We supply parts to other people's drone kits, and I want our own complete aircraft on the shelf: a 7-inch FPV racing quadcopter, about 20,000 a year. Club pilots will race it, and survey and film people will strap up to 1.5 kg of gear on top, along with the battery. The battery is a 6S pack, 22.2 V, 0.9 kg, up to 150 mm long and 45 mm wide, with an XT60 plug. Owners bring their own straps. I'd like 580 g without the battery, and lift of at least one and a half times the fully loaded weight. Ready to fly but without its pack, it must go into a case 460 mm square and 180 mm high inside.

Owners swap parts, so stick to what they can buy: motors on a 19 mm circle of M3 screws, M5 propeller shafts, boards on 30.5 mm or 20 mm squares, a 19 mm analogue camera, and the usual 155 mm long 5.8 GHz antenna on an SMA socket. The video sender is 2.5 W and has to stay on for five minutes on the start line in still air. The control link is 868/915 MHz. The camera should tilt from level to 35° up. They fly in dry weather off grass and gravel and land hard, so a pilot must be able to change a bent arm at the field with one hex key.

We have our own toolroom, presses, plastics and rubber moulding, die casting, forging, sintering, CNC turning and milling, cold heading, laser and router tables, extrusion, spinning and a board line. Magnets, bearings, wound parts and radios come from the suppliers we already use. Carbon fibre is out: we have no dust extraction for it and no sheet supplier.

## Design

## What the aircraft has to lift

The pack and the gear weigh 2.4 kg, or 24 N on the top plate. With an airframe of about 0.68 kg, the loaded aircraft is 3.08 kg, or 30 N. Each rotor then hovers at 7.5 N.

Load cases:

- **One rotor at full throttle:** 22 N at the end of its arm.
- **Both rear or both front rotors at full throttle:** 44 N, bending the body.
- **All four for a moment:** 88 N, or 2.9 times the weight. The pack and gear then press with 24 × 2.9 = 70 N.
- **Hard landing:** three times the weight on one foot, 90 N.

## Where the pack goes decides the X

The pack lies on top at 41.5 mm, and the propellers sit at 43.5 mm, so the pack stands between the discs. That sets the motor positions.

| Choice | Taken | Alternative | Why the alternative loses |
|---|---|---|---|
| Motor positions | Wide X, 232 × 183 mm, 54 mm between left and right discs | Square X with the same diagonal, 209 mm each way | Leaves 31 mm between the discs for a 45 mm pack |
| Arms | Four separate flat arms | One-piece frame | One bent arm scraps the whole frame |
| Arm material | Aluminium 7075-T6 | Phenolic laminate | About nine times softer: the 0.8 mm tip lift becomes about 7 mm |
| Lower plate | Aluminium 7075-T6 | Aluminium 6061-T6, or phenolic laminate | A landing on one foot gives 365 MPa, above the 275 of 6061-T6; flight alone gives 160, above what the laminate bears |
| Video antenna | Leaning back 45° | Upright, or flat | Upright reaches 194 mm high; flat makes the aircraft 463 mm long |

The discs on one side pass each other with 5 mm to spare.

## Arms that come off with one key

Each arm is 5 mm thick and lies between the 2.5 mm lower plate and a 3.5 mm clamp plate. Three M3 screws hold it from below: two go into press nuts and one into a standoff. The outer screw is 98 mm from the motor. The section there is 8.1 mm wide beside the hole, so the stress is 22 × 98 / (8.1 × 5² / 6) = 64 MPa, against about 500 for 7075-T6. The arm is flat and turns over, so one part serves all four corners.

The lower plate is one piece from nose to tail, about 192 mm long. Between its windows, 14.7 mm of width is left at the middle. With the load taken off at the root posts, the moment is 44 × (91.5 − 35.5) = 2,460 N mm, which gives 160 MPa against about 500. The top plate's help is not counted. Clamp, top and camera plates carry less, so they are phenolic, at half the density of aluminium.

## Direct drive

The stator is 28 mm across and 12 mm high, wound for 1,150 rpm/V, which gives 0.0083 N m/A.

| Each rotor | Torque | Current |
|---|---|---|
| Laden hover, 0.41 × 7.5 / 22 | 0.14 N m | – |
| Rated, at the speed cap of 17,600 rpm | 0.28 N m | 34 A |
| Full throttle without the cap | 0.41 N m | 50 A, the controller's channel rating |

The shaft runs in two 4 × 11 × 4 mm bearings, 11.5 mm between centres. Rotor thrust pulls the lower bearing against a shoulder in the base, so the press fit does not carry it. A collar under the bell cap takes the pull of the propeller nut. With its end screw out, the bell draws off by hand.

## Power, heat and wires

Two 12 AWG leads run from the XT60 to a four-channel speed controller. The flight controller stands over it on the same 30.5 mm screws, with grommets under both. Three wires run along each arm under a cover. The camera, receiver, transmitter and harness plugs have three, four, five and eight ways, so none fits another's socket. The receiver leads have loops that let the top plate lift 30 mm.

The transmitter loses about 7.5 W. Its amplifier is screwed to a solid boss in a metal tray, and a heat sink with its own fan closes the case, because there is no airflow on the start line.

## Camera and tail

The camera hangs between two plates on one M2 screw a side, which is both pivot and clamp, and tilts from 0 to 40°. Both antennas sit in a soft tail mount sleeved over the rear standoffs.

## What each piece is made of

At 20,000 a year, moulds and dies are justified. No piece is carbon fibre. Flat parts stay flat, so they need only cutting.

| Pieces | Material | Process | What it asks of the shape |
|---|---|---|---|
| Lower plate | aluminium 7075-T6 | routed, as a laser's heat can crack its edges | windows no narrower than 1.8 mm, inner corners for a 1.2 mm cutter |
| Arm (4) | aluminium 7075-T6 | milled | flat, rounded inner corners |
| Clamp (2), top and camera (2) plates | phenolic laminate | routed | reliefs where tabs seat |
| Standoffs (4 + 4) | aluminium 6061-T6 | turned | round |
| Motor base (4) | aluminium 6061-T6 | turned, milled | bearing seats open at both ends |
| Bell cap (4) | aluminium 7075-T6 | turned, milled | rounded windows between spokes |
| Flux ring (4) | mild steel S235 | turned | plain ring |
| Motor shaft (4) | stainless steel 420 | cold-headed, hardened, ground | diameters step up to one collar |
| Propellers (2 + 2) | PC | injection moulded | 0.5 mm trailing edge |
| Feet (4), cradle, tail mounts (2) | TPU | injection moulded | draft, slides for side openings |
| Wire cover (4) | PC | sawn from profile | constant section |
| Battery pad | EPDM | pressed in a mould | flat back |
| Transmitter tray | aluminium A380 | die-cast | draft, notches cut later |
| Transmitter heat sink | aluminium 6061-T6 | milled | 1.5 mm fin gaps |
| Foam strips (2) | foam | die-cut | flat |
| Controllers | FR4 | board line | – |

Bought: stators, magnets, bearings, camera, radios, antennas, fan, capacitor, plugs, cover straps and fasteners.

## Building and mending it

1. Lay the arms on the lower plate, add the clamp plates and screw up from below.
2. Push on the feet, screw on the motors, and strap on the wire covers.
3. Fit the speed controller, solder the leads, then add the flight controller.
4. Add camera, standoffs, transmitter and tail.
5. Close the top plate, stick on the pad, and fit antenna and propellers.

To change an arm, take out four motor screws and three root screws, all from below with a 2 mm key. All seven have nylon patches, because thread lock would have to be renewed at the field. A hook-and-loop strap, stuck to the top of the wire cover, goes round the arm and opens by hand, where a cover glued to the arm would have to be peeled off; cover and strap stay on the wires.

## Check against the brief

| Target | Verdict |
|---|---|
| 580 g without battery | **Missed**: about 680 g (rotors 168, stators and bases 160, plates and arms 165, fasteners 50, mouldings 40, boards 25, radios 38, camera 9, wires 25); to be weighed. Will you accept that, or lighter motors with less lift? |
| 1.5 kg of gear plus 0.9 kg pack | Met on static frame strength in flight: arm 64 MPa and lower plate 160 MPa against about 500, top plate 60 MPa with 70 N at mid-span against about 100 for the laminate. Fatigue isn't shown: 160 MPa is about what 7075-T6 endures without notches, so the lower plate's window corners must be worked out, and its webs widened if they fail; propeller blades to be tested |
| Hard landings | To be tested: 90 N on one foot, whose sole lies 12 mm beyond the motor's axis, gives the arm 90 × 110 / 33.75 = 293 MPa and the lower plate 90 × 62 / 15.3 = 365 MPa, both against about 500 for 7075-T6; the aircraft must be drop-tested on one foot, because the sum leaves out the twist |
| Lift 1.5 times loaded weight | **Missed** when held: at the plug's 60 A it is about 30 × (60 / 42)^(2/3) = 38 N, or 1.3 times. In bursts at 136 A, to be tested: 4 × 22 × 34 / 50 = 60 N, or 2.0 times. Are bursts enough, or can the packs have a larger plug? |
| Pack 150 × 45 mm | Met: top plate 181 mm long, 54 mm between discs |
| Case 460 × 460 × 180 mm | Met: 410 wide, 415 long, 160 high |
| Camera level to 35° | Met: 0 to 40° |
| Standard interfaces | Met: 19 mm circle, M5, 30.5 and 20 mm squares, 19 mm camera, SMA, XT60, 868/915 MHz receiver. Not shown for the link at 868 MHz: the control antenna is a 915 MHz type, whose match there its supplier must confirm, or an 868 MHz antenna must be fitted |
| Video on for five minutes in still air | To be tested |
| Arm changed with one key | Met: one 2 mm key turns all 4 + 3 = 7 screws, their nylon patches need no fresh thread lock, and the wire cover's strap opens by hand |
| 20,000 a year | Not shown: 80,000 each of arms, motor bases, bell caps and shafts must be set against your machines' hours |
| Dry weather, grass and gravel | To be tested: screw heads clear flat ground by 10.5 − 1.65 = 8.85 mm, and the motors are open to grit; taller feet or screened bells if stones get in |

Trade-offs:

- Metal arms and lower plate cause much of the excess mass.
- The XT60 is rated at 60 A. A laden hover draws about 42 A, but bursts reach 136 A, where the flight controller eases the throttle. It falls back to 60 A before the plug overheats, after a time to be tested, so full lift comes in bursts.
- The speed controller relies on moving air and must not run under load on a bench without a fan. A temperature sensor on its board throttles it back; its threshold must lie above what a laden hover reaches, which is to be measured.
- There is no fuse and no guard against a reversed supply. A fuse that blew in flight would drop the aircraft, and the XT60 goes in only one way round, so the manual must have owners check a pack's polarity before its first use and unplug it after every crash. Do you accept that risk?
- The gear has no mounts of its own and depends on the straps. Two pass round the top plate, clear of the transmitter's fan. A 20 mm strap lies at the middle between shoulders, without which it would slide onto the stack's screws. A 16 mm strap, under 2 mm thick to clear the capacitor, lies at the nose and passes through notches in the camera plates. Each must be tested to hold the 24 × 3 = 72 N of a hard landing alone, and the two together to keep the pack's tail down, because both lie forward of it.
- The blade root is estimated at 50 MPa at full throttle against 62 at yield. The speed controller therefore caps each rotor at 17,600 rpm, giving 50 × 34 / 50 = 34 MPa for less top speed. The blades still need a spin test. The frame's load cases keep the 22 N of full throttle without the cap.
- The SMA socket is held by the stretch of its moulded hole, and its grip needs testing with age.

## Grounded by plug, blades and straps

Release waits for nine tests: the rotors' lift, the plug's time above 60 A, the blades' spin, the straps' pull, the drop on one foot, the transmitter's five minutes in still air, the SMA socket's grip, the speed controller's heat in a laden hover and flights off gravel. It also waits for the lower plate's fatigue sum, the antenna's match and the machine hours. The mass, the held lift and the missing fuse wait for your answers, and the model that follows doesn't have lighter motors.

design.py (build123d, millimetres) builds the pieces and their assembly, and ends with product, the parts list, where each made piece names the folder of its shop programs. Its other words: bodies: what moves as one, the first standing still; joins: how the copies of a body hold; joints: a tree, each at 0 in the pose drawn; holds_by: the pair that keeps a setting, or hand, or load; cables: drawn only; order: each copy with the way it comes from, and how far; show: about six seconds of the product at work; in_place: wound, tied or threaded where it sits; carries: the load of its use; yearly: how many are made in a year; spec: the ratings, loads, sizes and flows of such a product; drives: what moves each axis; tools: tool points with their payload; balances: it walks, flies, swims or balances; tolerances: datums, sizes and fits that matter, by piece. Part 1 of 3:

FILE: design.py
import math

from build123d import *
from build123d.topology.shape_core import SkipClean


# ---------------------------------------------------------------- layout
MOTOR_X, MOTOR_Y, SWEEP = 116, 91.5, 30
CORNERS = [(-1, -1), (1, -1), (1, 1), (-1, 1)]  # front right, front left, rear left, rear right
CORNER_NAMES = ["front right", "front left", "rear left", "rear right"]
BLADE_PHASE = [51, 13, 42, 13]
PLATE_T, ARM_T, CLAMP_T, BAY = 2.5, 5, 3.5, 24
LOWER_Z = 10.5
ARM_Z = LOWER_Z + PLATE_T
CLAMP_Z = ARM_Z + ARM_T
DECK_Z = CLAMP_Z + CLAMP_T
TOP_Z = ARM_Z + BAY
ROOF_Z = TOP_Z + PLATE_T
M3_HOLE, M2_HOLE = 3.2, 2.2
DRAFT, CORE_DRAFT, SHUT_DRAFT = 1, 0.6, 3  # on mouldings: outside, in bores and rooms, and where steel shuts on steel
NOSE_POST, ROOT_POST, TAIL_POST = (16.2, -70), (10, 35.5), (10, 101.7)
ROOT_BOLTS = [(18.4, 26.2), (30.9, 42.4)]
STACK, SMALL_STACK, BAY_Y = 30.5, 20, 71.2
CRADLE_BOLT_X = 18.2
CRADLE_BOLTS = [(CRADLE_BOLT_X, BAY_Y + way * STACK / 2) for way in (-1, 1)]


def along(u, v):
    """A point of the rear left arm in the frame: u outward from its motor, v across."""
    c, s = math.cos(math.radians(SWEEP)), math.sin(math.radians(SWEEP))
    return MOTOR_X + u * c - v * s, MOTOR_Y + u * s + v * c


def on_arm(x, y):
    """A point of the frame as u, v of the rear left arm."""
    c, s = math.cos(math.radians(SWEEP)), math.sin(math.radians(SWEEP))
    return (x - MOTOR_X) * c + (y - MOTOR_Y) * s, (y - MOTOR_Y) * c - (x - MOTOR_X) * s


# ---------------------------------------------------------------- plates and arms: corners are x, y and radius
ARM_HALF, NECK_HALF, NECK_U, STUB_U, FLARE_U, CROTCH_U = 5.75, 5, -17, -94.4, -109, -112.2
BOLT_CIRCLE, ARM_BORE, PAD_HALF, PAD_PEAK, ARM_TIP = 19, 7, 10.9, 11.4, 20.5  # the lobes' half width, and that of their corners before rounding
BOLT = BOLT_CIRCLE / 2 * math.sqrt(0.5)
STUB = [(*along(FLARE_U, -ARM_HALF), 4), (*along(STUB_U, -ARM_HALF), 1.5), (*along(STUB_U, ARM_HALF), 1.5)]
ROOT_HEEL = [(13.5, 22.3, 2.5), (22, 22.3, 2.5)]
ROOT_TOE = [(6, 40.4, 2.5), (6, 31, 3)]
ROOT_FORK, FORK_W = [(-107, -0.3), (-113, -0.3), (-126, -3.2)], 5.8  # lightens the root: it forks toward its two inner screws
CLAMP_NOTCH, CLAMP_BACK = 35, 40.4
PAD_EDGE = [(NECK_U, NECK_HALF, 8), (-BOLT - 1.5, PAD_PEAK, 3.6), (0, 8, 4), (BOLT + 1.2, PAD_PEAK, 3.6)]
LOWER_NOSE = [(0, -83, 0), (7, -83, 3), (9.5, -85.4, 2), (14.5, -83.5, 6), (18.6, -75, 12), (19.5, -68, 3), (15.8, -63.5, 3)]
LOWER_WAIST = [(21.8, 22, 10), (18, 10, 20)]
LOWER_TAIL = [(18, 41.6, 1.5), (18, 51.5, 1.2), (22, 53, 3), (22, 58.8, 3), (18.2, 60.2, 2), (15.6, 63, 2), (15.6, 79.5, 2), (18.2, 82.3, 2), (22, 83.7, 3), (22, 89.5, 3),
              (17.4, 91, 1.2), (16.3, 100.5, 10), (9, 108.3, 2.5), (3.5, 104, 6), (0, 104, 0)]
CHEVRONS = [(32.3, 9.4, 3.4), (23, 5, 2.2), (15.5, 3.6, 1.8), (10.5, 2.7, 1.8)]  # apex, half span, width; the small ones are widened for the beam
CHEVRON_R, DIAMOND = 0.6, 6.2
LOWER_WINDOWS = [[(1.6, 52.3, 0.8), (6, 53.5, 2.5), (6, 65, 0.8), (1.6, 60.3, 0.8)], [(1.6, 64.3, 0.8), (6, 69, 0.8), (6, 81, 0.8), (1.6, 79.5, 0.8)]]
LOWER_HATCH = [(0, 83.7, 3), (5.7, 87, 2), (4.5, 97.4, 2), (0, 97.4, 0)]
TAIL_HALF = 14.2
TOP_EDGE = [(0, -71.5, 0), (6, -71.5, 3), (9.5, -75.5, 2), (18, -75.2, 5), (20.8, -67, 4), (14.5, -63.5, 3), (14.5, -41, 3), (16.8, -37.5, 3), (16.8, -32.5, 3), (15, -29.5, 3),
            (15, -17, 1), (17.5, -15.5, 1), (17.5, -12.5, 1), (15, -11, 1), (15, 11, 1), (17.5, 12.5, 1), (17.5, 15.5, 1), (15, 17, 1),  # shoulders on both sides of a 20 mm battery strap
            (15, 29, 3), (17.4, 33, 3), (17.4, 40, 3), (15, 44, 3), (TAIL_HALF, 66, 20), (TAIL_HALF, 88, 5), (15.3, 94, 5), (14.3, 106.3, 4), (6, 106.3, 3), (4.5, 98.8, 4), (0, 98.8, 0)]
TOP_WINDOWS = [[(1.4, -64, 0.7), (6.3, -59, 0.7), (6.3, -50.2, 0.7), (1.4, -54.5, 0.7)], [(1.4, -51.5, 0.7), (6.3, -47.3, 0.7), (6.3, -43.5, 0.7), (1.4, -38.7, 0.7)]]
TOP_HATCHES = [[(0, -27, 0), (5, -27, 2), (5, -21, 2), (0, -17.5, 3)], [(0, -11, 2), (5, -14, 1), (5, 9.5, 1), (0, 7, 2)],
               [(0, 16.5, 3), (5, 20, 2), (5, 33, 2), (0, 33, 0)], [(0, 50.5, 6), (8, 47, 0.7), (0, 60.5, 1)]]
SINK_D = 6.9  # countersink for ISO 10642 M3
CAMERA_W, CAMERA_PIVOT, CAMERA_TILT, TILT_MOST = 19, (-65.3, 23.8), 13, 40  # the pivot lies aft of the standoffs, so that its screws pass them
LOWER_TAB, TOP_TABS = (-82.3, -76), [(-69.5, -63.5), (-44, -39.5)]
SLOT_PLAY, RELIEF_D = 0.2, 1.3
CHEEK_X = (CAMERA_W + PLATE_T) / 2
CHEEK_FRONT = [(-77.5, TOP_Z, 4), (-87.5, 30.5, 12), (-88.3, 20, 12), (-84.5, ARM_Z, 0.5)]
CHEEK_BACK = [(-62, ARM_Z, 0.5), (-59, 29.5, 5), (-38.5, 30, 2), (-38.5, TOP_Z, 0)]
CHEEK_NOTCH = [(-45.7, TOP_Z, 0), (-45.7, 34.5, 1), (-62, 34.5, 1), (-62, TOP_Z, 0)]  # a 16 mm battery strap passes here, under the top plate
POST_D, POST_WAIST, POST_END, POST_THREAD = 5.5, 4, 4.8, 6.3
NUT_SHANK, NUT_GRIP, NUT_FLANGE, NUT_RIM, NUT_HOLE = 4.3, 3, 5.6, 0.6, 4.2

# ---------------------------------------------------------------- battery pad
PAD_T, TREAD_PITCH, TREAD_CELL, TREAD_DEPTH = 2, 2.4, 1.6, 0.4
PAD_OUTLINE = [(0, -23, 4), (8, -30.5, 2), (12.5, -31.3, 1.5), (15, -27, 3), (15, 29, 3), (17.3, 33, 3), (17.3, 40, 3), (15, 44, 3), (13.5, 89, 0.5), (8.5, 82.5, 2), (0, 82.5, 0)]
PAD_HOLES, PAD_HOLE_X, PAD_HOLE_D, PAD_POST_D = [-22.5, -11.5, 14, 25], 10.5, 4.5, 7.2
PAD_WINDOWS = [[(0, -19.5, 4), (5.8, -23, 0.8), (5.8, -11.5, 2), (0, -6.5, 3)], [(0, 9, 3), (5.8, 13.5, 2), (5.8, 24, 0.8), (0, 24, 0)],
               [(0, 26.3, 5), (5.8, 29, 1), (5.8, 32.3, 0.8), (0, 32.3, 0)], [(0, 40, 0), (8.3, 40, 3), (8.3, 62.5, 1), (0, 62.5, 0)]]
PAD_EYE_Y, PAD_EYE_D, PAD_ARC_R, PAD_ARC_W, PAD_ARC_SPAN = 1.2, 7.5, 8.4, 3, 84

# ---------------------------------------------------------------- motor: heights from the face that stands on the arm
BASE_T, BASE_WAIST, LOBE_R, TUBE_D, TUBE_TOP, COLLAR_D = 3.5, 8.5, 3, 12.97, 19, 14.5
BEARING_BORE, BEARING_D, BEARING_W, SEAT_D, SHOULDER_D = 4, 11, 4, 10.99, 9.4  # 694ZZ, seat M7
BEARING_Z = [3.5, TUBE_TOP - BEARING_W]
STATOR_D, STATOR_H, STATOR_Z, STATOR_BORE, YOKE_R, TEETH, TOOTH_W, SHOE_R, SHOE_SPAN = 28, 12, 6.2, 13, 8, 12, 1.8, 13.1, 24
COIL_IN, COIL_OUT, COIL_END = 8.3, 12.6, 1.9
MAGNETS, MAGNET_IN, MAGNET_OUT, MAGNET_W = 14, 14.3, 15.67, 5
COMB_H, COMB_SLOT = 1.5, 5.1  # teeth on the cap that space the magnets and stop them
BELL_D, RING_BORE, RING_Z, RING_TOP = 34, 31.4, 5.8, 20.4  # the steel behind the magnets carries 1.7 T
SPIGOT_D, SPIGOT_BORE, SPIGOT_Z, RIM_TOP, RIM_BEVEL, CAP_CEILING = 31.36, 29.2, STATOR_Z + STATOR_H - COMB_H, 22.5, 1.2, 21.4
HUB_D, SEAT_Z, CAP_BORE, SPOKES, SPOKE_W, WINDOW_IN, WINDOW_OUT, WINDOW_R = 12, 25.5, 5.2, 5, (3, 1.6), 6.5, 14.5, 1.6  # spokes taper from the axis to the rim
JOURNAL_D, SHAFT_Z, SHAFT_SEAT, SHAFT_TOP, THREAD_Z, END_THREAD = 3.99, 2.7, 5.236, 41, 30.5, 4.5  # the journal slides in the 694ZZ; the seat, 5.2 x6 in the cap's H7, holds the shaft while the lock nut is run on or off
SHAFT_STEP, STEP_H, SHAFT_COLLAR = 5.6, 0.6, 8  # the step stands on the inner ring, the collar takes the pull of the propeller nut
SHAFT_BORE = 2.05  # hollow throughout; the tapping size for M2.5
LEAD_IN = 0.3

# ---------------------------------------------------------------- propeller, 7 x 3.7 inch, three blades
PROP_PITCH, PROP_STALL, PROP_HUB_D, PROP_HUB_H, PROP_BORE, BLADES = 94, 20, 13.5, 7.5, 5.05, 3
CAMBER, HUB_BAND = 0.055, (2, 5)
BLADE_LAND = 0.5  # the trailing edge, the least land that the mould takes
BLADE_CREST, BLADE_TAPER = 0.65, 3.5  # the thickest point's share of the chord from the trailing edge; the power by which it thins toward that
CORE_D, CORE_R, CORE_DEPTH = 1.8, 4.6, 4.5
BLADE = [(4.5, -4.8, 4.8, 5.6, 4.2), (8, -4.8, 5.4, 5.7, 3),  # the root flares into the hub
         (12, -5.8, 7.3, 6.2, 2.4), (19, -6.9, 9.7, 6.7, 2.1), (27, -6.9, 10.9, 6.8, 1.9), (37, -5.9, 11.9, 6.6, 1.8), (50, -3.2, 12.5, 5.9, 1.7),
         (62, -1.1, 12.2, 5.2, 1.6), (72, 0.1, 11.2, 4.6, 1.5), (80, 0.6, 9.6, 4.1, 1.4), (85.5, 0.7, 7.7, 3.7, 1.3), (88.8, 1, 4.8, 3.3, 1.2)]  # radius, trailing edge, leading edge, its height, thickness

# ---------------------------------------------------------------- foot and wire cover
FOOT_KNEE, FOOT_TOP, FOOT_PLAY, FOOT_WEB, FOOT_BORE, FOOT_CLEAR_R = 9, 20.5, 0.3, 2, 6.4, 13.3
FOOT_PLAN = [(2.3, 4.6, 1), (2.3, 11, 2), (8.5, 13.6, 3), (23.3, 3.2, 3.5)]
FOOT_SOLE = [(9.5, 1.8, 0.5), (9.5, 4.6, 1), (11.5, 5.2, 1.5), (16.2, 2, 1.8)]
FOOT_WALL_U, FOOT_BOSS_D, FOOT_BOSS_Z, FOOT_NOTCH_D = 7.5, 8.4, 6.5, 8
FOOT_CORE, FOOT_CORE_END = (4.4, 5), 17  # cores out the pad under the arm
COVER_W, COVER_H, COVER_WALL, COVER_LEAN, COVER_BEVEL, COVER_FROM, COVER_TO = 9.2, 4, 0.8, 0.7, 0.7, -86.5, -34
STRAP_W, STRAP_T = 16, 1
WIRE_D, WIRE_PITCH = 2, 2.1
SLEEVE_FROM, SLEEVE_TO = -33, -20
KNEE_U, KNEE_Z = -98, 24.8
WIRE_ARCHES = [(0.8, (-0.75, -0.55, 0.5), (22.6, 22.5, 28.4), (-0.6, -2.1, 2.2), (0, -1, -0.2)), (1.1, (-1.15, -0.35, 0.3), (26.1, 25, 24.2), (0, 0, 2.4), (-0.05, -1, -0.4)),
               (0.4, (-0.8, -0.55, 0.4), (25.7, 27.5, 24.3), (-0.9, 0, 2), (0.2, -1, -0.15)), (0.4, (-0.75, -0.55, 0.5), (23.3, 27, 27.2), (-1.5, -0.6, 1.6), (-0.1, -1, -0.1))]  # by corner: step and heading at the knee; first crest, its step and heading

# ---------------------------------------------------------------- board stack
BOARD_T, BOARD_HOLE, BOARD_R = 1.6, 4, 3
ESC_SIZE, FC_SIZE = (47, 42), (38, 38)
ESC_TAB = (8, 27.5)  # fore and aft, between the arm roots
GROMMET_D, GROMMET_FLANGE, SPACER_H, M3_NUT_H, LOCK_NUT_H = 6, 1.6, 6, 2.4, 4
ESC_Z = ARM_Z + M3_NUT_H + GROMMET_FLANGE
SPACER_Z = ESC_Z + BOARD_T + GROMMET_FLANGE
FC_Z = SPACER_Z + SPACER_H + GROMMET_FLANGE
ESC_TOP, FC_TOP = ESC_Z + BOARD_T, FC_Z + BOARD_T
PHASE_X, PHASE_Y, PHASE_HOLE = 21.5, [3.4, 8.4, 13.4], 1.5
SUPPLY_PADS, SUPPLY_HOLE = {"plus": (-4.5, 24.3), "minus": (2, 24.3)}, 2.8
CAP_D, CAP_L, CAP_Y, CAP_PITCH, CAP_LEG, CAP_SLEEVE, CAP_HOLE, CAP_HOLE_Y = 12.5, 20, -28.5, 5, 0.6, 1.2, 0.9, -25.4
BED_SIZE, BED_Y, BED_LIFT = (10, 4.5, 1.6), -37.7, 1  # foam tape under the capacitor, and what is left of its thickness
CAP_Z = DECK_Z + BED_LIFT + CAP_D / 2
SH_DEEP, SH_HIGH, SH_PLUG_OUT, SH_GRIP = 4.25, 2.9, 2, 0.04  # JST SH, side entry, 1 mm pitch
SOCKETS = {"esc": (0, -17.5, ESC_TOP, 8), "harness": (2.5, -18.3, FC_TOP, 8), "camera": (-7.2, -18.3, FC_TOP, 3),
           "video": (4.3, 18.3, FC_TOP, 5), "receiver": (-4.8, 18.3, FC_TOP, 4)}  # mouth x, y, z and pins: each lead has a plug of its own size
XT60_SIZE, XT60_SHEATH, XT60_PITCH = (8.2, 16, 15.5), (5.6, 6), 7.2
XT60_AT, XT60_TURN, XT60_LEAN = (21.8, -32.8, 38.2), -5, 10  # it hangs on its leads; stowed plus edge up on the front left arm's root, within the frame's plan, and lifted out for the battery
LEAD_D, LEAD_BEND = 4, 12.2  # 12 AWG in silicone
LEAD_CORNERS = {"plus": [(1.6, 29.4, 29), (20.7, 29.9, 34.3), (20.9, -4, 34)],
                "minus": [(4.5, 29.2, 24.7), (24.4, 30, 31.1), (21.6, -4, 29.6)]}  # from the pads, over the speed controller's edge
TIE_AT, TIE_CLIMB, TIE_SPAN, TIE_W, TIE_T, TIE_Z = (10.7, 29.5, 29), 16, 4.4, 2.5, 0.8, 23.6  # holds both leads to the rear left standoff

# ---------------------------------------------------------------- video transmitter and receiver
VTX_W, VTX_L, VTX_R, VTX_Z, TRAY_H, SINK_H = 26.6, 36, 1.5, 15, 8, 8
VTX_SCREW, VTX_SCREW_HOLE, VTX_BORE, VTX_BORE_DEPTH, VTX_THREAD = (10.8, 15.5), 1.8, 3.3, 3.2, 4
TRAY_POCKET = [(7.3, 16.8, 1.6), (7.3, 12.8, 1), (12.1, 12.8, 1.6)]
TRAY_LEDGE, TRAY_SHELF, TRAY_FLOOR, RADIO_T = 1.6, 4, 1.2, 1
TRAY_DRAFT, TRAY_FILLET = (1.7, 5), 0.5  # outside and inside, for the die
TRAY_BOSS_Y, RADIO_SCREW = 5, (8, 9)  # aft of this the tray is solid, and the amplifier's end of the board is screwed down on it
BUTTONS, BUTTON_W, LAMP_OFFSET, LAMP_D, LAMP_Z = [-6.3, 2.5, 11.3], 2.6, -3.9, 1, 6
PLUG_NOTCH, COAX_NOTCH = 6.6, 4.2
FAN, FAN_H, FAN_Y, FAN_PLAY, SINK_SKIN, PLENUM_END, INTAKE_D, VENT_R, VENT_W, VENT_SPAN = 18, 4, -5, 0.4, 1.2, 9, 11, 7.6, 1.6, 56
FIN_SLOTS, FIN_PITCH, FIN_GAP, FIN_DEPTH, FIN_START = 7, 2.5, 1.5, 4.8, 7.5
PLENUM_W, PLENUM_FRONT = 23.6, -11.8  # beside the fan the heat sink is hollow
FOAM_SIZE, FOAM_T, FOAM_Y = (22, 6), 3, [-10.5, 3]
CRADLE_W, CRADLE_L, CRADLE_H, CRADLE_PLAY, CRADLE_LIP, CRADLE_BROW, CRADLE_LIFT = 30.8, 41.2, 20, 0.2, 1.3, 3.5, 1.2
CRADLE_WINDOW, CRADLE_WINDOW_Z, LUG_D, LUG_H = (34.6, 10.6), 11.4, 7.4, 5.2
INSERT_D, INSERT_GRIP, INSERT_L = 4, 3.92, 4
CRADLE_DOORS = {-1: (8, 11.5), 1: (18, 16.5)}  # width and height of the plug and air openings
RECEIVER_SIZE, RECEIVER_Y = (11, 18, 3), 80
TAPE_Y, TAPE_W, TAPE_T = 77, 10, 0.2

# ---------------------------------------------------------------- tail
TAIL_SPLIT, SLEEVE_D, SLEEVE_BORE, TAIL_W, EAR_T, EAR_END = 26, 8.6, 5.7, 32, 3.2, 145.3
TAIL_CHEEK = [(TAIL_POST[0], TAIL_POST[1]), (13.4, 103.1), (TAIL_W / 2, 106.6)]  # from each sleeve out to the flat side
TAIL_THROAT = [(7.5, 104.2), (TAIL_W / 2 - EAR_T, 108.9)]  # and its inside
EAR = [(107.7, ARM_Z, 0.5), (107.9, 16.2, 0.8), (117.5, 12, 2), (EAR_END - 0.2, 12, 1), (EAR_END, 17.6), (135.5, TAIL_SPLIT, 3)]
EAR_HOLES, EAR_HOLE_D, EAR_RING_D, EAR_RING_DEPTH = [(131.6, 20.7), (130.6, 15.4), (138.9, 14.8)], 2, 5.4, 0.8
TAIL_SILL, TAIL_BAR = (2.2, 4), (5.5, 2.4)  # width and height of the ties between the sleeves and between the ears
HOOD_TOP, HOOD_BEVEL, HOOD_LAND = 115, 4, 0.6
HOOD_FOOT = HOOD_TOP + ROOF_Z - TAIL_SPLIT - HOOD_LAND
HOOD_BROW = [(9, 108.4), (12.7, 106.5), (TAIL_W / 2, 103.2)]  # its front edge, round the top plate's ears
SMA_Z, SMA_ANGLE, SMA_D, SMA_HEX, SMA_WALL, SMA_OUT, SMA_GAP = 33, 45, 6.35, 8, 3, 10, 6  # SMA, 1/4-36
SMA_HOLE, SMA_RIB = 5.7, (1.8, 3)  # the hole stretches over the socket's thread, whose crests bite into it; inside, two ribs keep its hexagon from turning
SMA_Y = HOOD_TOP + ROOF_Z - SMA_Z
WHIP_L, WHIP_BEND, WHIP_D, WHIP_CAP, WHIP_CAP_H, SMA_PLUG_L = 155, 4.5, 3.6, 17, 12, 8
DIPOLE_AT, DIPOLE_L, DIPOLE_D, DIPOLE_HUB, DIPOLE_TIP, DIPOLE_STEM = (123.2, 16), 146, 1.7, (5.4, 4), (3, 15), 8.5
DIPOLE_SLIT = 1  # its rods snap into the ears from below

UP = (Align.CENTER, Align.CENTER, Align.MIN)
DOWN = (Align.CENTER, Align.CENTER, Align.MAX)


# ---------------------------------------------------------------- sketch helpers
def outline(corners):
    """A face inside corners (x, y) or (x, y, radius)."""
    points, runs = [Vector(c[0], c[1]) for c in corners], []
    for k, (corner, p) in enumerate(zip(corners, points)):
        a, b = (points[k - 1] - p).normalized(), (points[(k + 1) % len(points)] - p).normalized()
        half = math.acos(max(-1, min(1, a.dot(b)))) / 2
        r = corner[2] if len(corner) > 2 else 0
        if half > math.pi / 2 - 1e-6:
            continue
        reach = r / math.tan(half)
        runs.append((p + a * reach, p + (a + b).normalized() * (r / math.sin(half) - r), p + b * reach))
    edges = []
    for (start, middle, end), following in zip(runs, runs[1:] + runs[:1]):
        if (end - start).length > 1e-6:
            edges.append(Edge.make_three_point_arc(start, middle, end))
        edges.append(Edge.make_line(end, following[0]))
    face = Face(Wire(edges))
    return face if face.normal_at().Z > 0 else -face


def flipped(corners, sx=1, sy=1):
    """The corners mirrored, in an order that runs on round the outline."""
    return [(sx * c[0], sy * c[1], *c[2:]) for c in corners][:: sx * sy]


def both_sides(half):
    """The corners of an outline that is symmetric about the y axis."""
    return half + flipped([c for c in half if c[0]], sx=-1)


def pair(point):
    return [(side * point[0], point[1]) for side in (-1, 1)]


def four(point):
    return [(sx * point[0], sy * point[1]) for sx, sy in CORNERS]


def chevron(apex, span, width):
    step = width * math.sqrt(0.5)
    return outline(both_sides([(0, apex, CHEVRON_R), (span, apex - span, CHEVRON_R), (span - step, apex - span - step, CHEVRON_R), (0, apex - 2 * step, CHEVRON_R)]))


def tab_slot(side, tab):
    """The slot for a camera plate's tab, with a relief in each corner."""
    w, l, inset = PLATE_T + SLOT_PLAY, tab[1] - tab[0] + SLOT_PLAY, RELIEF_D * 0.3
    with BuildSketch(mode=Mode.PRIVATE) as slot:
        with Locations((side * CHEEK_X, sum(tab) / 2)):
            Rectangle(w, l)
            with GridLocations(w - 2 * inset, l - 2 * inset, 2, 2):
                Circle(RELIEF_D / 2)
    return slot.sketch


def sector(inner, outer, span):
    """Part of a ring, centred on +x."""
    at = lambda r, a: Vector(r, 0).rotate(Axis.Z, a)
    arc = lambda r, way: Edge.make_three_point_arc(at(r, -way * span / 2), at(r, 0), at(r, way * span / 2))
    return Face(Wire([arc(outer, 1), Edge.make_line(at(outer, span / 2), at(inner, span / 2)), arc(inner, -1), Edge.make_line(at(inner, -span / 2), at(outer, -span / 2))]))


def curved_slot(radius, width, span):
    """A slot along an arc, centred on +x."""
    ends = [Vector(radius, 0).rotate(Axis.Z, a) for a in (-span / 2, 0, span / 2)]
    with BuildSketch(mode=Mode.PRIVATE) as slot:
        SlotArc(Edge.make_three_point_arc(*ends), width)
    return slot.sketch


def turned(profile):
    """A solid of revolution about z from corners (radius, z)."""
    return Solid.revolve(Plane.XZ * outline(profile), 360, Axis.Z)


def ring(bore, outside, low, high):
    return turned([(bore / 2, low), (outside / 2, low), (outside / 2, high), (bore / 2, high)])


def lean(height, angle=DRAFT):
    return height * math.tan(math.radians(angle))


def pin_along(plane, d, length, angle=CORE_DRAFT):
    """A drafted round from the plane along its normal: d across at its root, narrower at its tip."""
    return Solid.make_cone(d / 2, d / 2 - lean(length, angle), length, plane)


def bent(corners, radius):
    """Points and directions along straight runs from corner to corner, with an arc in each corner."""
    points = [Vector(*c) for c in corners]
    ways = [(b - a).normalized() for a, b in zip(points, points[1:])]
    stations = [(points[0], ways[0])]
    for at, a, b in zip(points[1:], ways, ways[1:]):
        angle, inward = math.radians(a.get_angle(b)), (b - a * a.dot(b)).normalized()
        start, steps = at - a * radius * math.tan(angle / 2), math.ceil(angle / math.radians(23))
        turns = [angle * k / steps for k in range(steps + 1)]
        stations += [(start + (a * math.sin(t) + inward * (1 - math.cos(t))) * radius, a * math.cos(t) + inward * math.sin(t)) for t in turns]
    return stations + [(points[-1], ways[-1])]


# ---------------------------------------------------------------- frame
LOWER_HOLES = [*pair(NOSE_POST), *pair(TAIL_POST), *four(ROOT_POST), *four((STACK / 2, STACK / 2)), *[p for bolt in ROOT_BOLTS for p in four(bolt)]]
SPARE_HOLES = [(x, y + shift) for shift in (0, BAY_Y) for x, y in four((SMALL_STACK / 2, SMALL_STACK / 2))]
BUTTON_POSTS = [*pair(NOSE_POST), *pair((ROOT_POST[0], -ROOT_POST[1]))]
SUNK_POSTS = [*pair(ROOT_POST), *pair(TAIL_POST)]
MOTOR_BOLTS = four((BOLT, BOLT))


def make_lower_plate():
    crotch = [(LOWER_NOSE[-1][0], -CLAMP_BACK, 1.5)]
    edge = LOWER_NOSE + crotch + flipped(LOWER_WAIST[::-1] + STUB, sy=-1) + LOWER_WAIST[::-1] + STUB + LOWER_TAIL
    with BuildPart() as plate:
        with BuildSketch():
            add(outline(both_sides(edge)))
            for k, size in enumerate(CHEVRONS):
                with PolarLocations(0, 2 if k < 2 else 4):
                    add(chevron(*size), mode=Mode.SUBTRACT)
            add(outline(both_sides([(0, -DIAMOND, 1.5), (DIAMOND, 0, 1.5), (0, DIAMOND, 1.5)])), mode=Mode.SUBTRACT)
            add(outline(both_sides(LOWER_HATCH)), mode=Mode.SUBTRACT)
            for side in (-1, 1):
                add([outline(flipped(window, side)) for window in LOWER_WINDOWS], mode=Mode.SUBTRACT)
                add(tab_slot(side, LOWER_TAB), mode=Mode.SUBTRACT)
                with Locations([(side * (x + STACK / 2) / 2, y) for x, y in CRADLE_BOLTS]):
                    SlotCenterToCenter(CRADLE_BOLT_X - STACK / 2, M3_HOLE, mode=Mode.SUBTRACT)
            with Locations(LOWER_HOLES):
                Circle(M3_HOLE / 2, mode=Mode.SUBTRACT)
            with Locations(SPARE_HOLES):
                Circle(M2_HOLE / 2, mode=Mode.SUBTRACT)
        extrude(amount=PLATE_T)
    return plate.part


def make_clamp_plate():
    edge = [(0, CLAMP_NOTCH, 3), *ROOT_HEEL, *STUB, (*along(CROTCH_U, ARM_HALF), 3), (0, along(CROTCH_U, ARM_HALF)[1], 0)]
    with BuildPart() as plate:
        with BuildSketch():
            add(outline(both_sides(edge)))
            with Locations(pair(ROOT_POST)):
                Circle(M3_HOLE / 2, mode=Mode.SUBTRACT)
            with Locations([p for bolt in ROOT_BOLTS for p in pair(bolt)]):
                Circle(NUT_HOLE / 2, mode=Mode.SUBTRACT)
        extrude(amount=CLAMP_T)
    return plate.part


def make_top_plate():
    with BuildPart() as plate:
        with BuildSketch():
            add(outline(both_sides(TOP_EDGE)))
            add([outline(both_sides(hatch)) for hatch in TOP_HATCHES], mode=Mode.SUBTRACT)
            for side in (-1, 1):
                add([outline(flipped(window, side)) for window in TOP_WINDOWS], mode=Mode.SUBTRACT)
                add([tab_slot(side, tab) for tab in TOP_TABS], mode=Mode.SUBTRACT)
            with Locations(BUTTON_POSTS):
                Circle(M3_HOLE / 2, mode=Mode.SUBTRACT)
        extrude(amount=PLATE_T)
        with Locations([(x, y, PLATE_T) for x, y in SUNK_POSTS]):
            CounterSinkHole(M3_HOLE / 2, SINK_D / 2, counter_sink_angle=90)
    return plate.part


def motor_pad():
    """The arm's outer end, from one side of the neck round to the other."""
    return flipped(PAD_EDGE[::-1], sy=-1) + [(ARM_TIP, -2, 2), (ARM_TIP, 2, 2)] + PAD_EDGE[::-1]


def make_arm():
    """Flat, so that it serves both hands; the origin lies on the motor's axis, at mid thickness."""
    root = [(CROTCH_U, ARM_HALF, 3)] + [(*on_arm(x, y), r) for x, y, r in ROOT_TOE + ROOT_HEEL] + [(FLARE_U, -ARM_HALF, 4)]
    with BuildPart() as arm:
        with BuildSketch():
            add(outline(motor_pad() + root))
            Circle(ARM_BORE / 2, mode=Mode.SUBTRACT)
            for start, end in zip(ROOT_FORK, ROOT_FORK[1:]):
                SlotCenterPoint((Vector(start) + Vector(end)) / 2, end, FORK_W, mode=Mode.SUBTRACT)
            with Locations(MOTOR_BOLTS + [on_arm(*p) for p in [ROOT_POST, *ROOT_BOLTS]]):
                Circle(M3_HOLE / 2, mode=Mode.SUBTRACT)
        extrude(amount=ARM_T / 2, both=True)
    return arm.part


def make_camera_plate():
    """Drawn flat: x runs aft and y up, from the camera's pivot."""
    tab = lambda a, b, root, tip: [(a, root, 0), (a, tip, 0.4), (b, tip, 0.4), (b, root, 0)]
    front_tab, back_tab = (tab(*t[::-1], TOP_Z, ROOF_Z) for t in TOP_TABS)
    edge = CHEEK_FRONT + tab(*LOWER_TAB, ARM_Z, LOWER_Z) + CHEEK_BACK + back_tab + CHEEK_NOTCH + front_tab
    inset = RELIEF_D * 0.3
    reliefs = [(y + way * inset, z + rise * inset) for t, z, rise in [(LOWER_TAB, ARM_Z, -1), *[(t, TOP_Z, 1) for t in TOP_TABS]] for y, way in zip(t, (-1, 1))]
    local = lambda c: (c[0] - CAMERA_PIVOT[0], c[1] - CAMERA_PIVOT[1], *c[2:])
    with BuildPart() as plate:
        with BuildSketch():
            add(outline([local(c) for c in edge]))
            with Locations([local(c) for c in reliefs]):
                Circle(RELIEF_D / 2, mode=Mode.SUBTRACT)
            Circle(M2_HOLE / 2, mode=Mode.SUBTRACT)
        extrude(amount=PLATE_T / 2, both=True)
    return plate.part


def standoff_profile(length):
    """Radius and height along the outside: two knurled ends and a waist."""
    r, step = POST_D / 2, (POST_D - POST_WAIST) / 2
    half = [(r - LEAD_IN, 0), (r, LEAD_IN), (r, POST_END), (r - step, POST_END + 2 * step)]
    return half + [(x, length - z) for x, z in half[::-1]]


def standoff(length):
    with BuildPart() as post:
        add(turned([(0, 0), *standoff_profile(length), (0, length)]))
        Cylinder(1.25, length, align=UP, mode=Mode.SUBTRACT)
        with Locations((0, 0, 0), (0, 0, length - POST_THREAD)):
            Cylinder(1.5, POST_THREAD, align=UP, mode=Mode.SUBTRACT)
    return post.part


def make_long_standoff():
    return standoff(BAY)


def make_short_standoff():
    return standoff(TOP_Z - DECK_Z)


def pad_face():
    with BuildSketch(mode=Mode.PRIVATE) as face:
        add(outline(both_sides(PAD_OUTLINE)))
        add([outline(both_sides(window)) for window in PAD_WINDOWS], mode=Mode.SUBTRACT)
        with Locations([p for y in PAD_HOLES for p in pair((PAD_HOLE_X, y))]):
            Circle(PAD_HOLE_D / 2, mode=Mode.SUBTRACT)
        with Locations(pair(ROOT_POST)):
            Circle(PAD_POST_D / 2, mode=Mode.SUBTRACT)
        with Locations((0, PAD_EYE_Y)):
            Circle(PAD_EYE_D / 2, mode=Mode.SUBTRACT)
            with PolarLocations(0, 2):
                add(curved_slot(PAD_ARC_R, PAD_ARC_W, PAD_ARC_SPAN), mode=Mode.SUBTRACT)
    return face.sketch


def tread(face):
    """The diamond pockets whose middles lie on the pad."""
    step, box, pad = TREAD_PITCH * math.sqrt(0.5), face.bounding_box(), face.face()
    cells = [(i * step, j * step) for i in range(-int(box.max.X / step), int(box.max.X / step) + 1) for j in range(int(box.min.Y / step), int(box.max.Y / step) + 1) if (i + j) % 2 == 0]
    pocket = Solid.make_box(TREAD_CELL, TREAD_CELL, TREAD_DEPTH, Plane((-TREAD_CELL / 2, -TREAD_CELL / 2, PAD_T - TREAD_DEPTH)))
    return [Location(c, 45) * pocket for c in cells if pad.is_inside(c)]


def make_battery_pad():
    face = pad_face()
    with SkipClean():
        return Solid.extrude(face.face(), (0, 0, PAD_T)).cut(*tread(face))


def about_x(half):
    """A face that is symmetric about the x axis."""
    return outline((half + flipped(half, sy=-1))[::-1])


def foot_mouth(reach):
    """The room for the arm's tip, from so far inboard of the motor's axis; its roof and sides open that way."""
    half, widest, tip = PAD_HALF + FOOT_PLAY, BOLT + 2.1, ARM_TIP + FOOT_PLAY
    roof = CLAMP_Z + FOOT_PLAY
    with BuildPart(mode=Mode.PRIVATE) as mouth:
        extrude(Pos(0, 0, ARM_Z) * about_x([(-reach, half + lean(reach + widest)), (widest, half, 3.6), (tip, 2.2, 2.2)]), FOOT_TOP)
        extrude(Plane.XZ * outline([(-reach, ARM_Z), (tip, ARM_Z), (tip, roof), (-reach, roof + lean(reach + tip, CORE_DRAFT))]), 2 * half, both=True, mode=Mode.INTERSECT)
    return mouth.part


def foot_bores():
    """For the two screws and their heads."""
    web = ARM_Z - FOOT_WEB
    return [pin_along(Plane((BOLT, v, z)), d + 2 * lean(depth), depth, DRAFT) for v in (-BOLT, BOLT) for z, d, depth in ((0, FOOT_BORE, web), (web, M3_HOLE + 0.2, FOOT_WEB))]


def make_foot():
    """Slides over the arm's tip; the two outer motor screws hold it. x runs outward from the motor's axis."""
    knee = Pos(0, 0, FOOT_KNEE) * about_x(FOOT_PLAN)
    with BuildPart() as foot:
        loft([about_x(FOOT_SOLE), knee], ruled=True)
        extrude(knee, FOOT_TOP - FOOT_KNEE, taper=DRAFT)
        add([pin_along(Plane((BOLT, v, FOOT_KNEE), z_dir=(0, 0, -1)), FOOT_BOSS_D, FOOT_KNEE - FOOT_BOSS_Z, DRAFT) for v in (-BOLT, BOLT)])
        with BuildSketch(Plane.XZ):
            Polygon((0, ARM_Z), (FOOT_WALL_U, ARM_Z), (FOOT_WALL_U + lean(FOOT_TOP - ARM_Z), FOOT_TOP), (0, FOOT_TOP), align=None)
        extrude(amount=2 * PAD_HALF, both=True, mode=Mode.SUBTRACT)
        add([foot_mouth(0), *foot_bores()], mode=Mode.SUBTRACT)
        Cylinder(FOOT_NOTCH_D / 2, ARM_Z, align=UP, mode=Mode.SUBTRACT)
        with BuildSketch(Plane.YZ):
            with Locations((0, FOOT_KNEE)):
                RectangleRounded(*FOOT_CORE, 1.2)
        extrude(amount=FOOT_CORE_END, taper=DRAFT, mode=Mode.SUBTRACT)
        with Locations((0, 0, CLAMP_Z)):
            Cone(FOOT_CLEAR_R, FOOT_CLEAR_R + lean(FOOT_TOP), FOOT_TOP, align=UP, mode=Mode.SUBTRACT)
    return foot.part


def cover_corners(inset):
    """Sloping sides and bevelled shoulders."""
    w, h = COVER_W / 2 - inset, COVER_H / 2 - inset
    bevel = COVER_BEVEL - inset / 2
    return both_sides([(w, -h), (w - COVER_LEAN * 2 * h / COVER_H, h - bevel), (w - COVER_LEAN * 2 * h / COVER_H - bevel, h)])


def make_wire_cover():
    with BuildPart() as cover:
        with BuildSketch(Plane.YZ):
            add(outline(cover_corners(0)))
            add(outline(cover_corners(COVER_WALL)), mode=Mode.SUBTRACT)
        extrude(amount=COVER_TO - COVER_FROM)
    return cover.part


def make_cover_strap():
    """Once round arm and wire cover; the origin lies on the arm's upper face."""
    loop = lambda t: outline(both_sides([(ARM_HALF + t, -ARM_T - t), (ARM_HALF + t, 0), (COVER_W / 2 + t, COVER_H + t)]))
    with BuildPart() as strap:
        with BuildSketch(Plane.YZ):
            add(loop(STRAP_T))
            add(loop(0), mode=Mode.SUBTRACT)
        extrude(amount=STRAP_W / 2, both=True)
    return strap.part


# ---------------------------------------------------------------- motor
def base_face():
    """Four lobes for M3 screws on a 19 mm circle."""
    reach = BOLT_CIRCLE / 2 + LOBE_R
    lobe = [(BASE_WAIST, -LOBE_R, 2.5), (reach, -LOBE_R, 2.4), (reach, LOBE_R, 2.4), (BASE_WAIST, LOBE_R, 2.5)]
    return outline([(*tuple(Vector(x, y).rotate(Axis.Z, 45 + 90 * n))[:2], r) for n in range(4) for x, y, r in lobe])


def make_motor_base():
    r, seat, step = TUBE_D / 2, SEAT_D / 2, SHOULDER_D / 2
    with BuildPart() as base:
        extrude(base_face(), BASE_T)
        add(turned([(0, BASE_T), (COLLAR_D / 2, BASE_T), (COLLAR_D / 2, STATOR_Z), (r, STATOR_Z), (r, TUBE_TOP - LEAD_IN), (r - LEAD_IN, TUBE_TOP), (0, TUBE_TOP)]))
        add(turned([(0, 0), (seat + LEAD_IN, 0), (seat, LEAD_IN), (seat, BEARING_Z[0] + BEARING_W), (step, BEARING_Z[0] + BEARING_W), (step, BEARING_Z[1]), (seat, BEARING_Z[1]),
                    (seat, TUBE_TOP - LEAD_IN), (seat + LEAD_IN, TUBE_TOP), (0, TUBE_TOP)]), mode=Mode.SUBTRACT)
        with Locations(MOTOR_BOLTS):
            Cylinder(1.5, BASE_T, align=UP, mode=Mode.SUBTRACT)
    return base.part


CAP_CROWN = [(BELL_D / 2, RIM_TOP - RIM_BEVEL), (BELL_D / 2 - RIM_BEVEL, RIM_TOP), (WINDOW_OUT, RIM_TOP), (HUB_D / 2, SEAT_Z - 0.5), (HUB_D / 2, SEAT_Z)]


def cap_windows():
    with BuildSketch(mode=Mode.PRIVATE) as windows:
        Circle(WINDOW_OUT)
        Circle(WINDOW_IN, mode=Mode.SUBTRACT)
        half = [(0, SPOKE_W[0] / 2), (BELL_D / 2, SPOKE_W[1] / 2)]
        with PolarLocations(0, SPOKES):
            add(outline(half + flipped(half, sy=-1)), mode=Mode.SUBTRACT)
        fillet(windows.vertices(), WINDOW_R)
    return windows.sketch


def make_bell_cap():
    bore, spigot = CAP_BORE / 2, SPIGOT_D / 2
    with BuildPart() as cap:
        add(turned([(bore, CAP_CEILING + LEAD_IN), (bore + LEAD_IN, CAP_CEILING), (SPIGOT_BORE / 2, CAP_CEILING), (SPIGOT_BORE / 2, SPIGOT_Z), (spigot - LEAD_IN, SPIGOT_Z),
                    (spigot, SPIGOT_Z + LEAD_IN), (spigot, RING_TOP), (BELL_D / 2, RING_TOP), *CAP_CROWN, (bore, SEAT_Z)]))
        extrude(Pos(0, 0, SPIGOT_Z) * cap_windows(), SEAT_Z - SPIGOT_Z, mode=Mode.SUBTRACT)
        with BuildSketch(Plane.XY.offset(SPIGOT_Z)):
            with PolarLocations(MAGNET_IN, MAGNETS):
                Rectangle(4, COMB_SLOT)
        extrude(amount=COMB_H, mode=Mode.SUBTRACT)
    return cap.part


def make_flux_ring():
    bore, r = RING_BORE / 2, BELL_D / 2
    with BuildPart() as part:
        add(turned([(bore, RING_Z), (r, RING_Z), (r, RING_TOP), (bore + LEAD_IN, RING_TOP), (bore, RING_TOP - LEAD_IN)]))
    return part.part


def make_motor_shaft():
    journal, step, collar, seat = JOURNAL_D / 2, SHAFT_STEP / 2, SHAFT_COLLAR / 2, SHAFT_SEAT / 2
    with BuildPart() as shaft:
        add(turned([(0, SHAFT_Z), (journal - 0.2, SHAFT_Z), (journal, SHAFT_Z + 0.4), (journal, TUBE_TOP), (step, TUBE_TOP), (step, TUBE_TOP + STEP_H), (collar, TUBE_TOP + STEP_H),
                    (collar, CAP_CEILING), (seat, CAP_CEILING), (seat, SEAT_Z - 0.6), (2.5, SEAT_Z - 0.2), (2.5, SHAFT_TOP - 0.6), (1.9, SHAFT_TOP), (0, SHAFT_TOP)]))
        with Locations((0, 0, SHAFT_Z)):
            Cylinder(SHAFT_BORE / 2, SHAFT_TOP - SHAFT_Z, align=UP, mode=Mode.SUBTRACT)
            Cylinder(1.25, END_THREAD, align=UP, mode=Mode.SUBTRACT)
    return shaft.part


def make_stator():
    with BuildPart() as core:
        with BuildSketch(Plane.XY.offset(STATOR_Z)):
            Circle(YOKE_R)
            with PolarLocations(0, TEETH):
                Rectangle(SHOE_R + 0.3, TOOTH_W, align=(Align.MIN, Align.CENTER))
                add(sector(SHOE_R, STATOR_D / 2, SHOE_SPAN))
            Circle(STATOR_BORE / 2, mode=Mode.SUBTRACT)
        extrude(amount=STATOR_H)
    return core.part


def make_winding():
    """Twelve coils, linked under the yoke."""
    side = lambda r: r * math.tan(math.pi / TEETH) - 0.15
    turn = lambda r: Plane.YZ.offset(r) * Pos(0, STATOR_Z + STATOR_H / 2) * outline([(*p, min(COIL_END, side(r) - 0.2)) for p in four((side(r), STATOR_H / 2 + COIL_END))])
    with BuildPart(mode=Mode.PRIVATE) as coil:
        loft([turn(COIL_IN), turn(COIL_OUT)], ruled=True)
        with Locations((0, 0, STATOR_Z)):
            Box(STATOR_D, TOOTH_W, STATOR_H, align=UP, mode=Mode.SUBTRACT)
    with BuildPart() as winding:
        add(ring(COLLAR_D + 0.6, 2 * COIL_IN + 1.4, STATOR_Z - 1.4, STATOR_Z - 0.4))
        with PolarLocations(0, TEETH):
            add(coil.part)
    return winding.part


def make_magnet():
    with BuildPart() as magnet:
        with BuildSketch(Plane.XY.offset(STATOR_Z)):
            add(sector(MAGNET_IN, MAGNET_OUT, 360 / MAGNETS))
            Rectangle(BELL_D, MAGNET_W, mode=Mode.INTERSECT)
        extrude(amount=STATOR_H)
    return magnet.part


def raceway(radius, depth):
    """Corners of a face at this radius, with the balls' track sunk into it."""
    return [(radius, BEARING_W / 2 - 0.7), (radius - depth, BEARING_W / 2 - 0.2), (radius - depth, BEARING_W / 2 + 0.2), (radius, BEARING_W / 2 + 0.7)]


def make_inner_ring():
    return turned([(BEARING_BORE / 2, 0), (3.1, 0), *raceway(3.1, 0.4), (3.1, BEARING_W), (BEARING_BORE / 2, BEARING_W)])


def make_outer_ring():
    """With its balls and shields."""
    return turned([(3.13, 0.3), (4.7, 0.3), (4.7, 0), (BEARING_D / 2, 0, 0.15), (BEARING_D / 2, BEARING_W, 0.15), (4.7, BEARING_W), (4.7, BEARING_W - 0.3), (3.13, BEARING_W - 0.3),
                   *raceway(3.13, 0.4)[::-1]])


# ---------------------------------------------------------------- propeller
def mean_line(row, hand, t):
    """A point of one section's mean line: t is 0 at the trailing and 1 at the leading edge. hand 1 turns anticlockwise."""
    r, trailing, leading, height, _ = row
    chord = leading - trailing
    slope = min(PROP_PITCH / (2 * math.pi * r), math.tan(math.radians(PROP_STALL)))
    return Vector(r, hand * (trailing + chord * t), height - slope * chord * (1 - t) + 4 * CAMBER * chord * t * (1 - t))


def half_thickness(thick, t):
    """An elliptical nose ahead of the crest, a taper to the land behind it."""
    if t > BLADE_CREST:
        return thick / 2 * math.sqrt(max(0, 1 - ((t - BLADE_CREST) / (1 - BLADE_CREST)) ** 2))
    return (thick - (thick - BLADE_LAND) * (1 - t / BLADE_CREST) ** BLADE_TAPER) / 2

def blade(hand):
    sections, angles = [], range(-90, 91, 15)
    for row in BLADE:
        shares = [math.cos(math.radians(a)) for a in angles]
        points = [mean_line(row, hand, t) + Vector(0, 0, math.copysign(half_thickness(row[-1], t), a)) for a, t in zip(angles, shares)]
        sections.append(Wire([Edge.make_spline(points, parameters=list(angles)), Edge.make_line(points[-1], points[0])]))
    return Solid.make_loft(sections)


def propeller(hand):
    one, r = blade(hand), PROP_HUB_D / 2
    low, high = HUB_BAND
    with BuildPart() as prop:
        add(turned([(0, 0), (r - lean(low), 0), (r, low), (r, high), (r - lean(PROP_HUB_H - high), PROP_HUB_H), (0, PROP_HUB_H)]))
        with PolarLocations(0, BLADES):
            add(one)
        Cylinder(PROP_BORE / 2, PROP_HUB_H, align=UP, mode=Mode.SUBTRACT)
        with PolarLocations(CORE_R, 2 * BLADES, 30):
            Cone(CORE_D / 2, CORE_D / 2 - lean(CORE_DEPTH), CORE_DEPTH, align=UP, mode=Mode.SUBTRACT)
    return prop.part


def make_propeller_ccw():
    return propeller(1)


def make_propeller_cw():
    return propeller(-1)


# ---------------------------------------------------------------- boards
PHASE_PADS = [p for y in PHASE_Y for p in four((PHASE_X, y))]
CAP_PADS = [(way * CAP_PITCH / 2, CAP_HOLE_Y) for way in (-1, 1)]


def speed_controller_face():
    x, y = ESC_SIZE[0] / 2, ESC_SIZE[1] / 2
    quarter = [(x, y, BOARD_R), (ESC_TAB[0], y, 1), (*ESC_TAB, BOARD_R)]
    return outline(both_sides(flipped(quarter, sy=-1) + quarter))


def flight_controller_face():
    return outline([(*p, BOARD_R) for p in four((FC_SIZE[0] / 2, FC_SIZE[1] / 2))])


def board(face, holes=()):
    with BuildPart() as part:
        with BuildSketch():
            add(face)
            for places, d in [(four((STACK / 2, STACK / 2)), BOARD_HOLE), *holes]:
                with Locations(places):
                    Circle(d / 2, mode=Mode.SUBTRACT)
        extrude(amount=BOARD_T)
    return part.part


def make_speed_controller():
    return board(speed_controller_face(), [(PHASE_PADS, PHASE_HOLE), (list(SUPPLY_PADS.values()), SUPPLY_HOLE), (CAP_PADS, CAP_HOLE)])


def make_flight_controller():
    return board(flight_controller_face())


def make_grommet():
    r, neck, top = GROMMET_D / 2, BOARD_HOLE / 2, BOARD_T + GROMMET_FLANGE
    return turned([(1.5, -GROMMET_FLANGE), (r, -GROMMET_FLANGE, 0.5), (r, 0), (neck, 0), (neck, BOARD_T), (r, BOARD_T), (r, top, 0.5), (1.5, top)])


def make_capacitor():
    """Lies along -y from its bung; the sleeved legs are bent down into the speed controller."""
    reach, drop = CAP_HOLE_Y - CAP_Y, CAP_Z - ESC_TOP - 0.6
    with BuildPart() as cap:
        add(Rot(90, 0, 0) * turned([(0, 0), (CAP_D / 2, 0, 0.5), (CAP_D / 2, 1.8), (CAP_D / 2 - 0.4, 2.4), (CAP_D / 2, 3), (CAP_D / 2, CAP_L, 0.6), (0, CAP_L)]))
        for x, _ in CAP_PADS:
            with BuildLine() as leg:
                FilletPolyline((x, -1, 0), (x, reach, 0), (x, reach, -drop), radius=1.5)
            with BuildSketch(Plane((x, -1, 0), z_dir=(0, 1, 0))):
                Circle(CAP_SLEEVE / 2)
            sweep(path=leg.line)
            with Locations((x, reach, -drop)):
                Cylinder(CAP_LEG / 2, BOARD_T + 1.4, align=DOWN)
    return cap.part


def make_capacitor_bed():
    """As the can has pressed it."""
    with BuildPart() as bed:
        Box(*BED_SIZE, align=UP)
        with Locations(Plane((0, 0, BED_LIFT + CAP_D / 2), z_dir=(0, 1, 0))):
            Cylinder(CAP_D / 2, CAP_L, mode=Mode.SUBTRACT)
    return bed.part


def socket(pins):
    """JST SH on the board's face, its mouth at the origin, facing +y."""
    with BuildPart() as part:
        Box(pins + 2, SH_DEEP, SH_HIGH, align=(Align.CENTER, Align.MAX, Align.MIN))
        with Locations((0, 0, 0.5)):
            Box(pins + 1, 3, 1.9, align=(Align.CENTER, Align.MAX, Align.MIN), mode=Mode.SUBTRACT)
    return part.part


def plug(pins):
    with BuildPart() as part:
        with Locations((0, 0, 0.5)):
            Box(pins + 1 + SH_GRIP, 3, 1.9, align=(Align.CENTER, Align.MAX, Align.MIN))
        with Locations((0, 0, 0.2)):
            Box(pins + 2, SH_PLUG_OUT, 2.5, align=(Align.CENTER, Align.MIN, Align.MIN))
    return part.part


def make_battery_plug():
    """XT60 male, its mouth toward -y; a sheath covers both solder cups. Plus is the pin at the square edge, z = 0, and minus the one at the bevelled edge."""
    w, l, h = XT60_SIZE
    section = lambda less: outline([(x * (w / 2 - less), z, r) for x, z, r in [(-1, less, 0.5), (1, less, 0.5), (1, h - 2.6 - less / 2, 0.5), (0.35, h - less, 0.5), (-0.35, h - less, 0.5), (-1, h - 2.6 - less / 2, 0.5)]])
    with BuildPart() as part:
        extrude(Plane.XZ * section(0), l / 2, both=True)
        extrude(Plane.XZ.offset(l / 2) * section(0.8), -7.5, mode=Mode.SUBTRACT)
        with Locations(Plane.XZ):
            with Locations([(0, (h + way * XT60_PITCH) / 2) for way in (-1, 1)]):
                Cylinder(1.75, l / 2 - 1, align=UP)
        with BuildSketch(Plane.XZ.offset(-l / 2)):
            with Locations((0, h / 2)):
                SlotCenterToCenter(XT60_PITCH, XT60_SHEATH[0], rotation=90)
        extrude(amount=-XT60_SHEATH[1])
    return part.part


def make_lead_tie():
    """A figure of eight: once round the standoff, on whose axis the origin lies, and once round both leads."""
    climb = math.radians(TIE_CLIMB)
    across = Plane(Vector(TIE_AT) - Vector(*ROOT_POST, TIE_Z), x_dir=(0, 1, 0), z_dir=(math.cos(climb), 0, math.sin(climb)))
    with BuildPart() as tie:
        add(ring(POST_D, POST_D + 2 * TIE_T, 0, TIE_W))
        with BuildSketch(across):
            SlotCenterToCenter(TIE_SPAN, LEAD_D + 2 * TIE_T, rotation=90)
            SlotCenterToCenter(TIE_SPAN, LEAD_D, rotation=90, mode=Mode.SUBTRACT)
        extrude(amount=TIE_W / 2, both=True)
        with Locations((-POST_D / 2 - TIE_T / 2, 0, 0)):
            Box(3, 3.6, TIE_W, align=(Align.MAX, Align.CENTER, Align.MIN))
    return tie.part


def make_sleeve():
    with BuildPart() as sleeve:
        with BuildSketch(Plane.YZ):
            SlotOverall(2 * WIRE_PITCH + WIRE_D + 0.8, WIRE_D + 0.8)
            SlotOverall(2 * WIRE_PITCH + WIRE_D + 0.1, WIRE_D + 0.1, mode=Mode.SUBTRACT)
        extrude(amount=SLEEVE_TO - SLEEVE_FROM)
    return sleeve.part


# ---------------------------------------------------------------- camera: the origin is its pivot, the lens looks along -y
CAMERA_BACK, CAMERA_FRONT, LENS_FRONT, LENS_D, CAMERA_THREAD, WAVE_T = 4.3, 8.7, 24.7, 15.5, 4, 0.5
BARREL = [(6.6, 0), (6.6, 3), (6, 3), (6, 7), (6.9, 7), (6.9, 9), (6, 9), (6, 10), (LENS_D / 2, 11.3)]  # radius, and length from the case


def make_camera():
    with BuildPart() as camera:
        with BuildSketch(Plane.XZ.offset(-CAMERA_BACK)):
            RectangleRounded(CAMERA_W, CAMERA_W, 2)
        extrude(amount=CAMERA_BACK + CAMERA_FRONT)
        chamfer(camera.edges().group_by(Axis.Y)[0] + camera.edges().group_by(Axis.Y)[-1], 1)
        add(Rot(90, 0, 0) * turned([(0, CAMERA_FRONT), *[(r, CAMERA_FRONT + z) for r, z in BARREL],
                                    (LENS_D / 2, LENS_FRONT, 0.5), (7, LENS_FRONT), (6.8, LENS_FRONT - 0.8), (0, LENS_FRONT - 0.8)]))
        with Locations([Plane((side * CAMERA_W / 2, 0, 0), z_dir=(side, 0, 0)) for side in (-1, 1)]):
            Cylinder(1, CAMERA_THREAD + 0.5, align=DOWN, mode=Mode.SUBTRACT)
    return camera.part


def make_lens():
    with BuildPart() as lens:
        add(Rot(90, 0, 0) * turned([(0, LENS_FRONT - 0.8), (6.7, LENS_FRONT - 0.8), (6.7, LENS_FRONT - 0.4), (2.3, LENS_FRONT + 0.1), (2, LENS_FRONT - 0.3), (0, LENS_FRONT + 0.2)]))
    return lens.part


# ---------------------------------------------------------------- video transmitter
def tray_pocket(inset):
    quarter = [(x - inset, y - inset, r) for x, y, r in TRAY_POCKET]
    return outline(both_sides(quarter + flipped(quarter, sy=-1)))


def tray_well():
    """Room under the board's front end."""
    quarter = [(x - TRAY_LEDGE, y - TRAY_LEDGE, r) for x, y, r in TRAY_POCKET]
    return outline(both_sides(flipped(quarter[::-1], sy=-1) + [(quarter[-1][0], TRAY_BOSS_Y, quarter[-1][2])]))


def tray_casting():
    outside, inside = TRAY_DRAFT
    with BuildPart(mode=Mode.PRIVATE) as casting:
        with BuildSketch(Plane.XY.offset(TRAY_H)):
            RectangleRounded(VTX_W, VTX_L, VTX_R)
        extrude(amount=-TRAY_H, taper=outside)
        extrude(Pos(0, 0, TRAY_H) * tray_pocket(0), TRAY_SHELF - TRAY_H, taper=inside, mode=Mode.SUBTRACT)
        fillet(casting.edges().filter_by_position(Axis.Z, TRAY_SHELF - 0.1, TRAY_SHELF + 0.1), TRAY_FILLET)
        extrude(Pos(0, 0, TRAY_SHELF) * tray_well(), TRAY_FLOOR - TRAY_SHELF, taper=inside, mode=Mode.SUBTRACT)
        fillet(casting.edges().filter_by_position(Axis.Z, TRAY_FLOOR - 0.1, TRAY_FLOOR + 0.1), TRAY_FILLET)
    return casting.part


def make_transmitter_tray():
    with BuildPart() as tray:
        add(tray_casting())
        with Locations(pair(RADIO_SCREW)):
            Cylinder(0.8, TRAY_SHELF, align=UP, mode=Mode.SUBTRACT)
        for way, width in ((-1, PLUG_NOTCH), (1, COAX_NOTCH)):
            with Locations((0, way * VTX_L / 2, TRAY_SHELF)):
                Box(width, 4, TRAY_H, align=UP, mode=Mode.SUBTRACT)
        with Locations([(VTX_W / 2, y, TRAY_SHELF + RADIO_T) for y in BUTTONS]):
            Box(4, BUTTON_W, TRAY_H, align=UP, mode=Mode.SUBTRACT)
        with Locations([Plane((VTX_W / 2, y + LAMP_OFFSET, LAMP_Z), z_dir=(1, 0, 0)) for y in BUTTONS]):
            Cylinder(LAMP_D / 2, 2, align=DOWN, mode=Mode.SUBTRACT)
        with Locations(four(VTX_SCREW)):
            Cylinder(VTX_SCREW_HOLE / 2, TRAY_H, align=UP, mode=Mode.SUBTRACT)
            Cylinder(VTX_BORE / 2, VTX_BORE_DEPTH, align=UP, mode=Mode.SUBTRACT)
    return tray.part
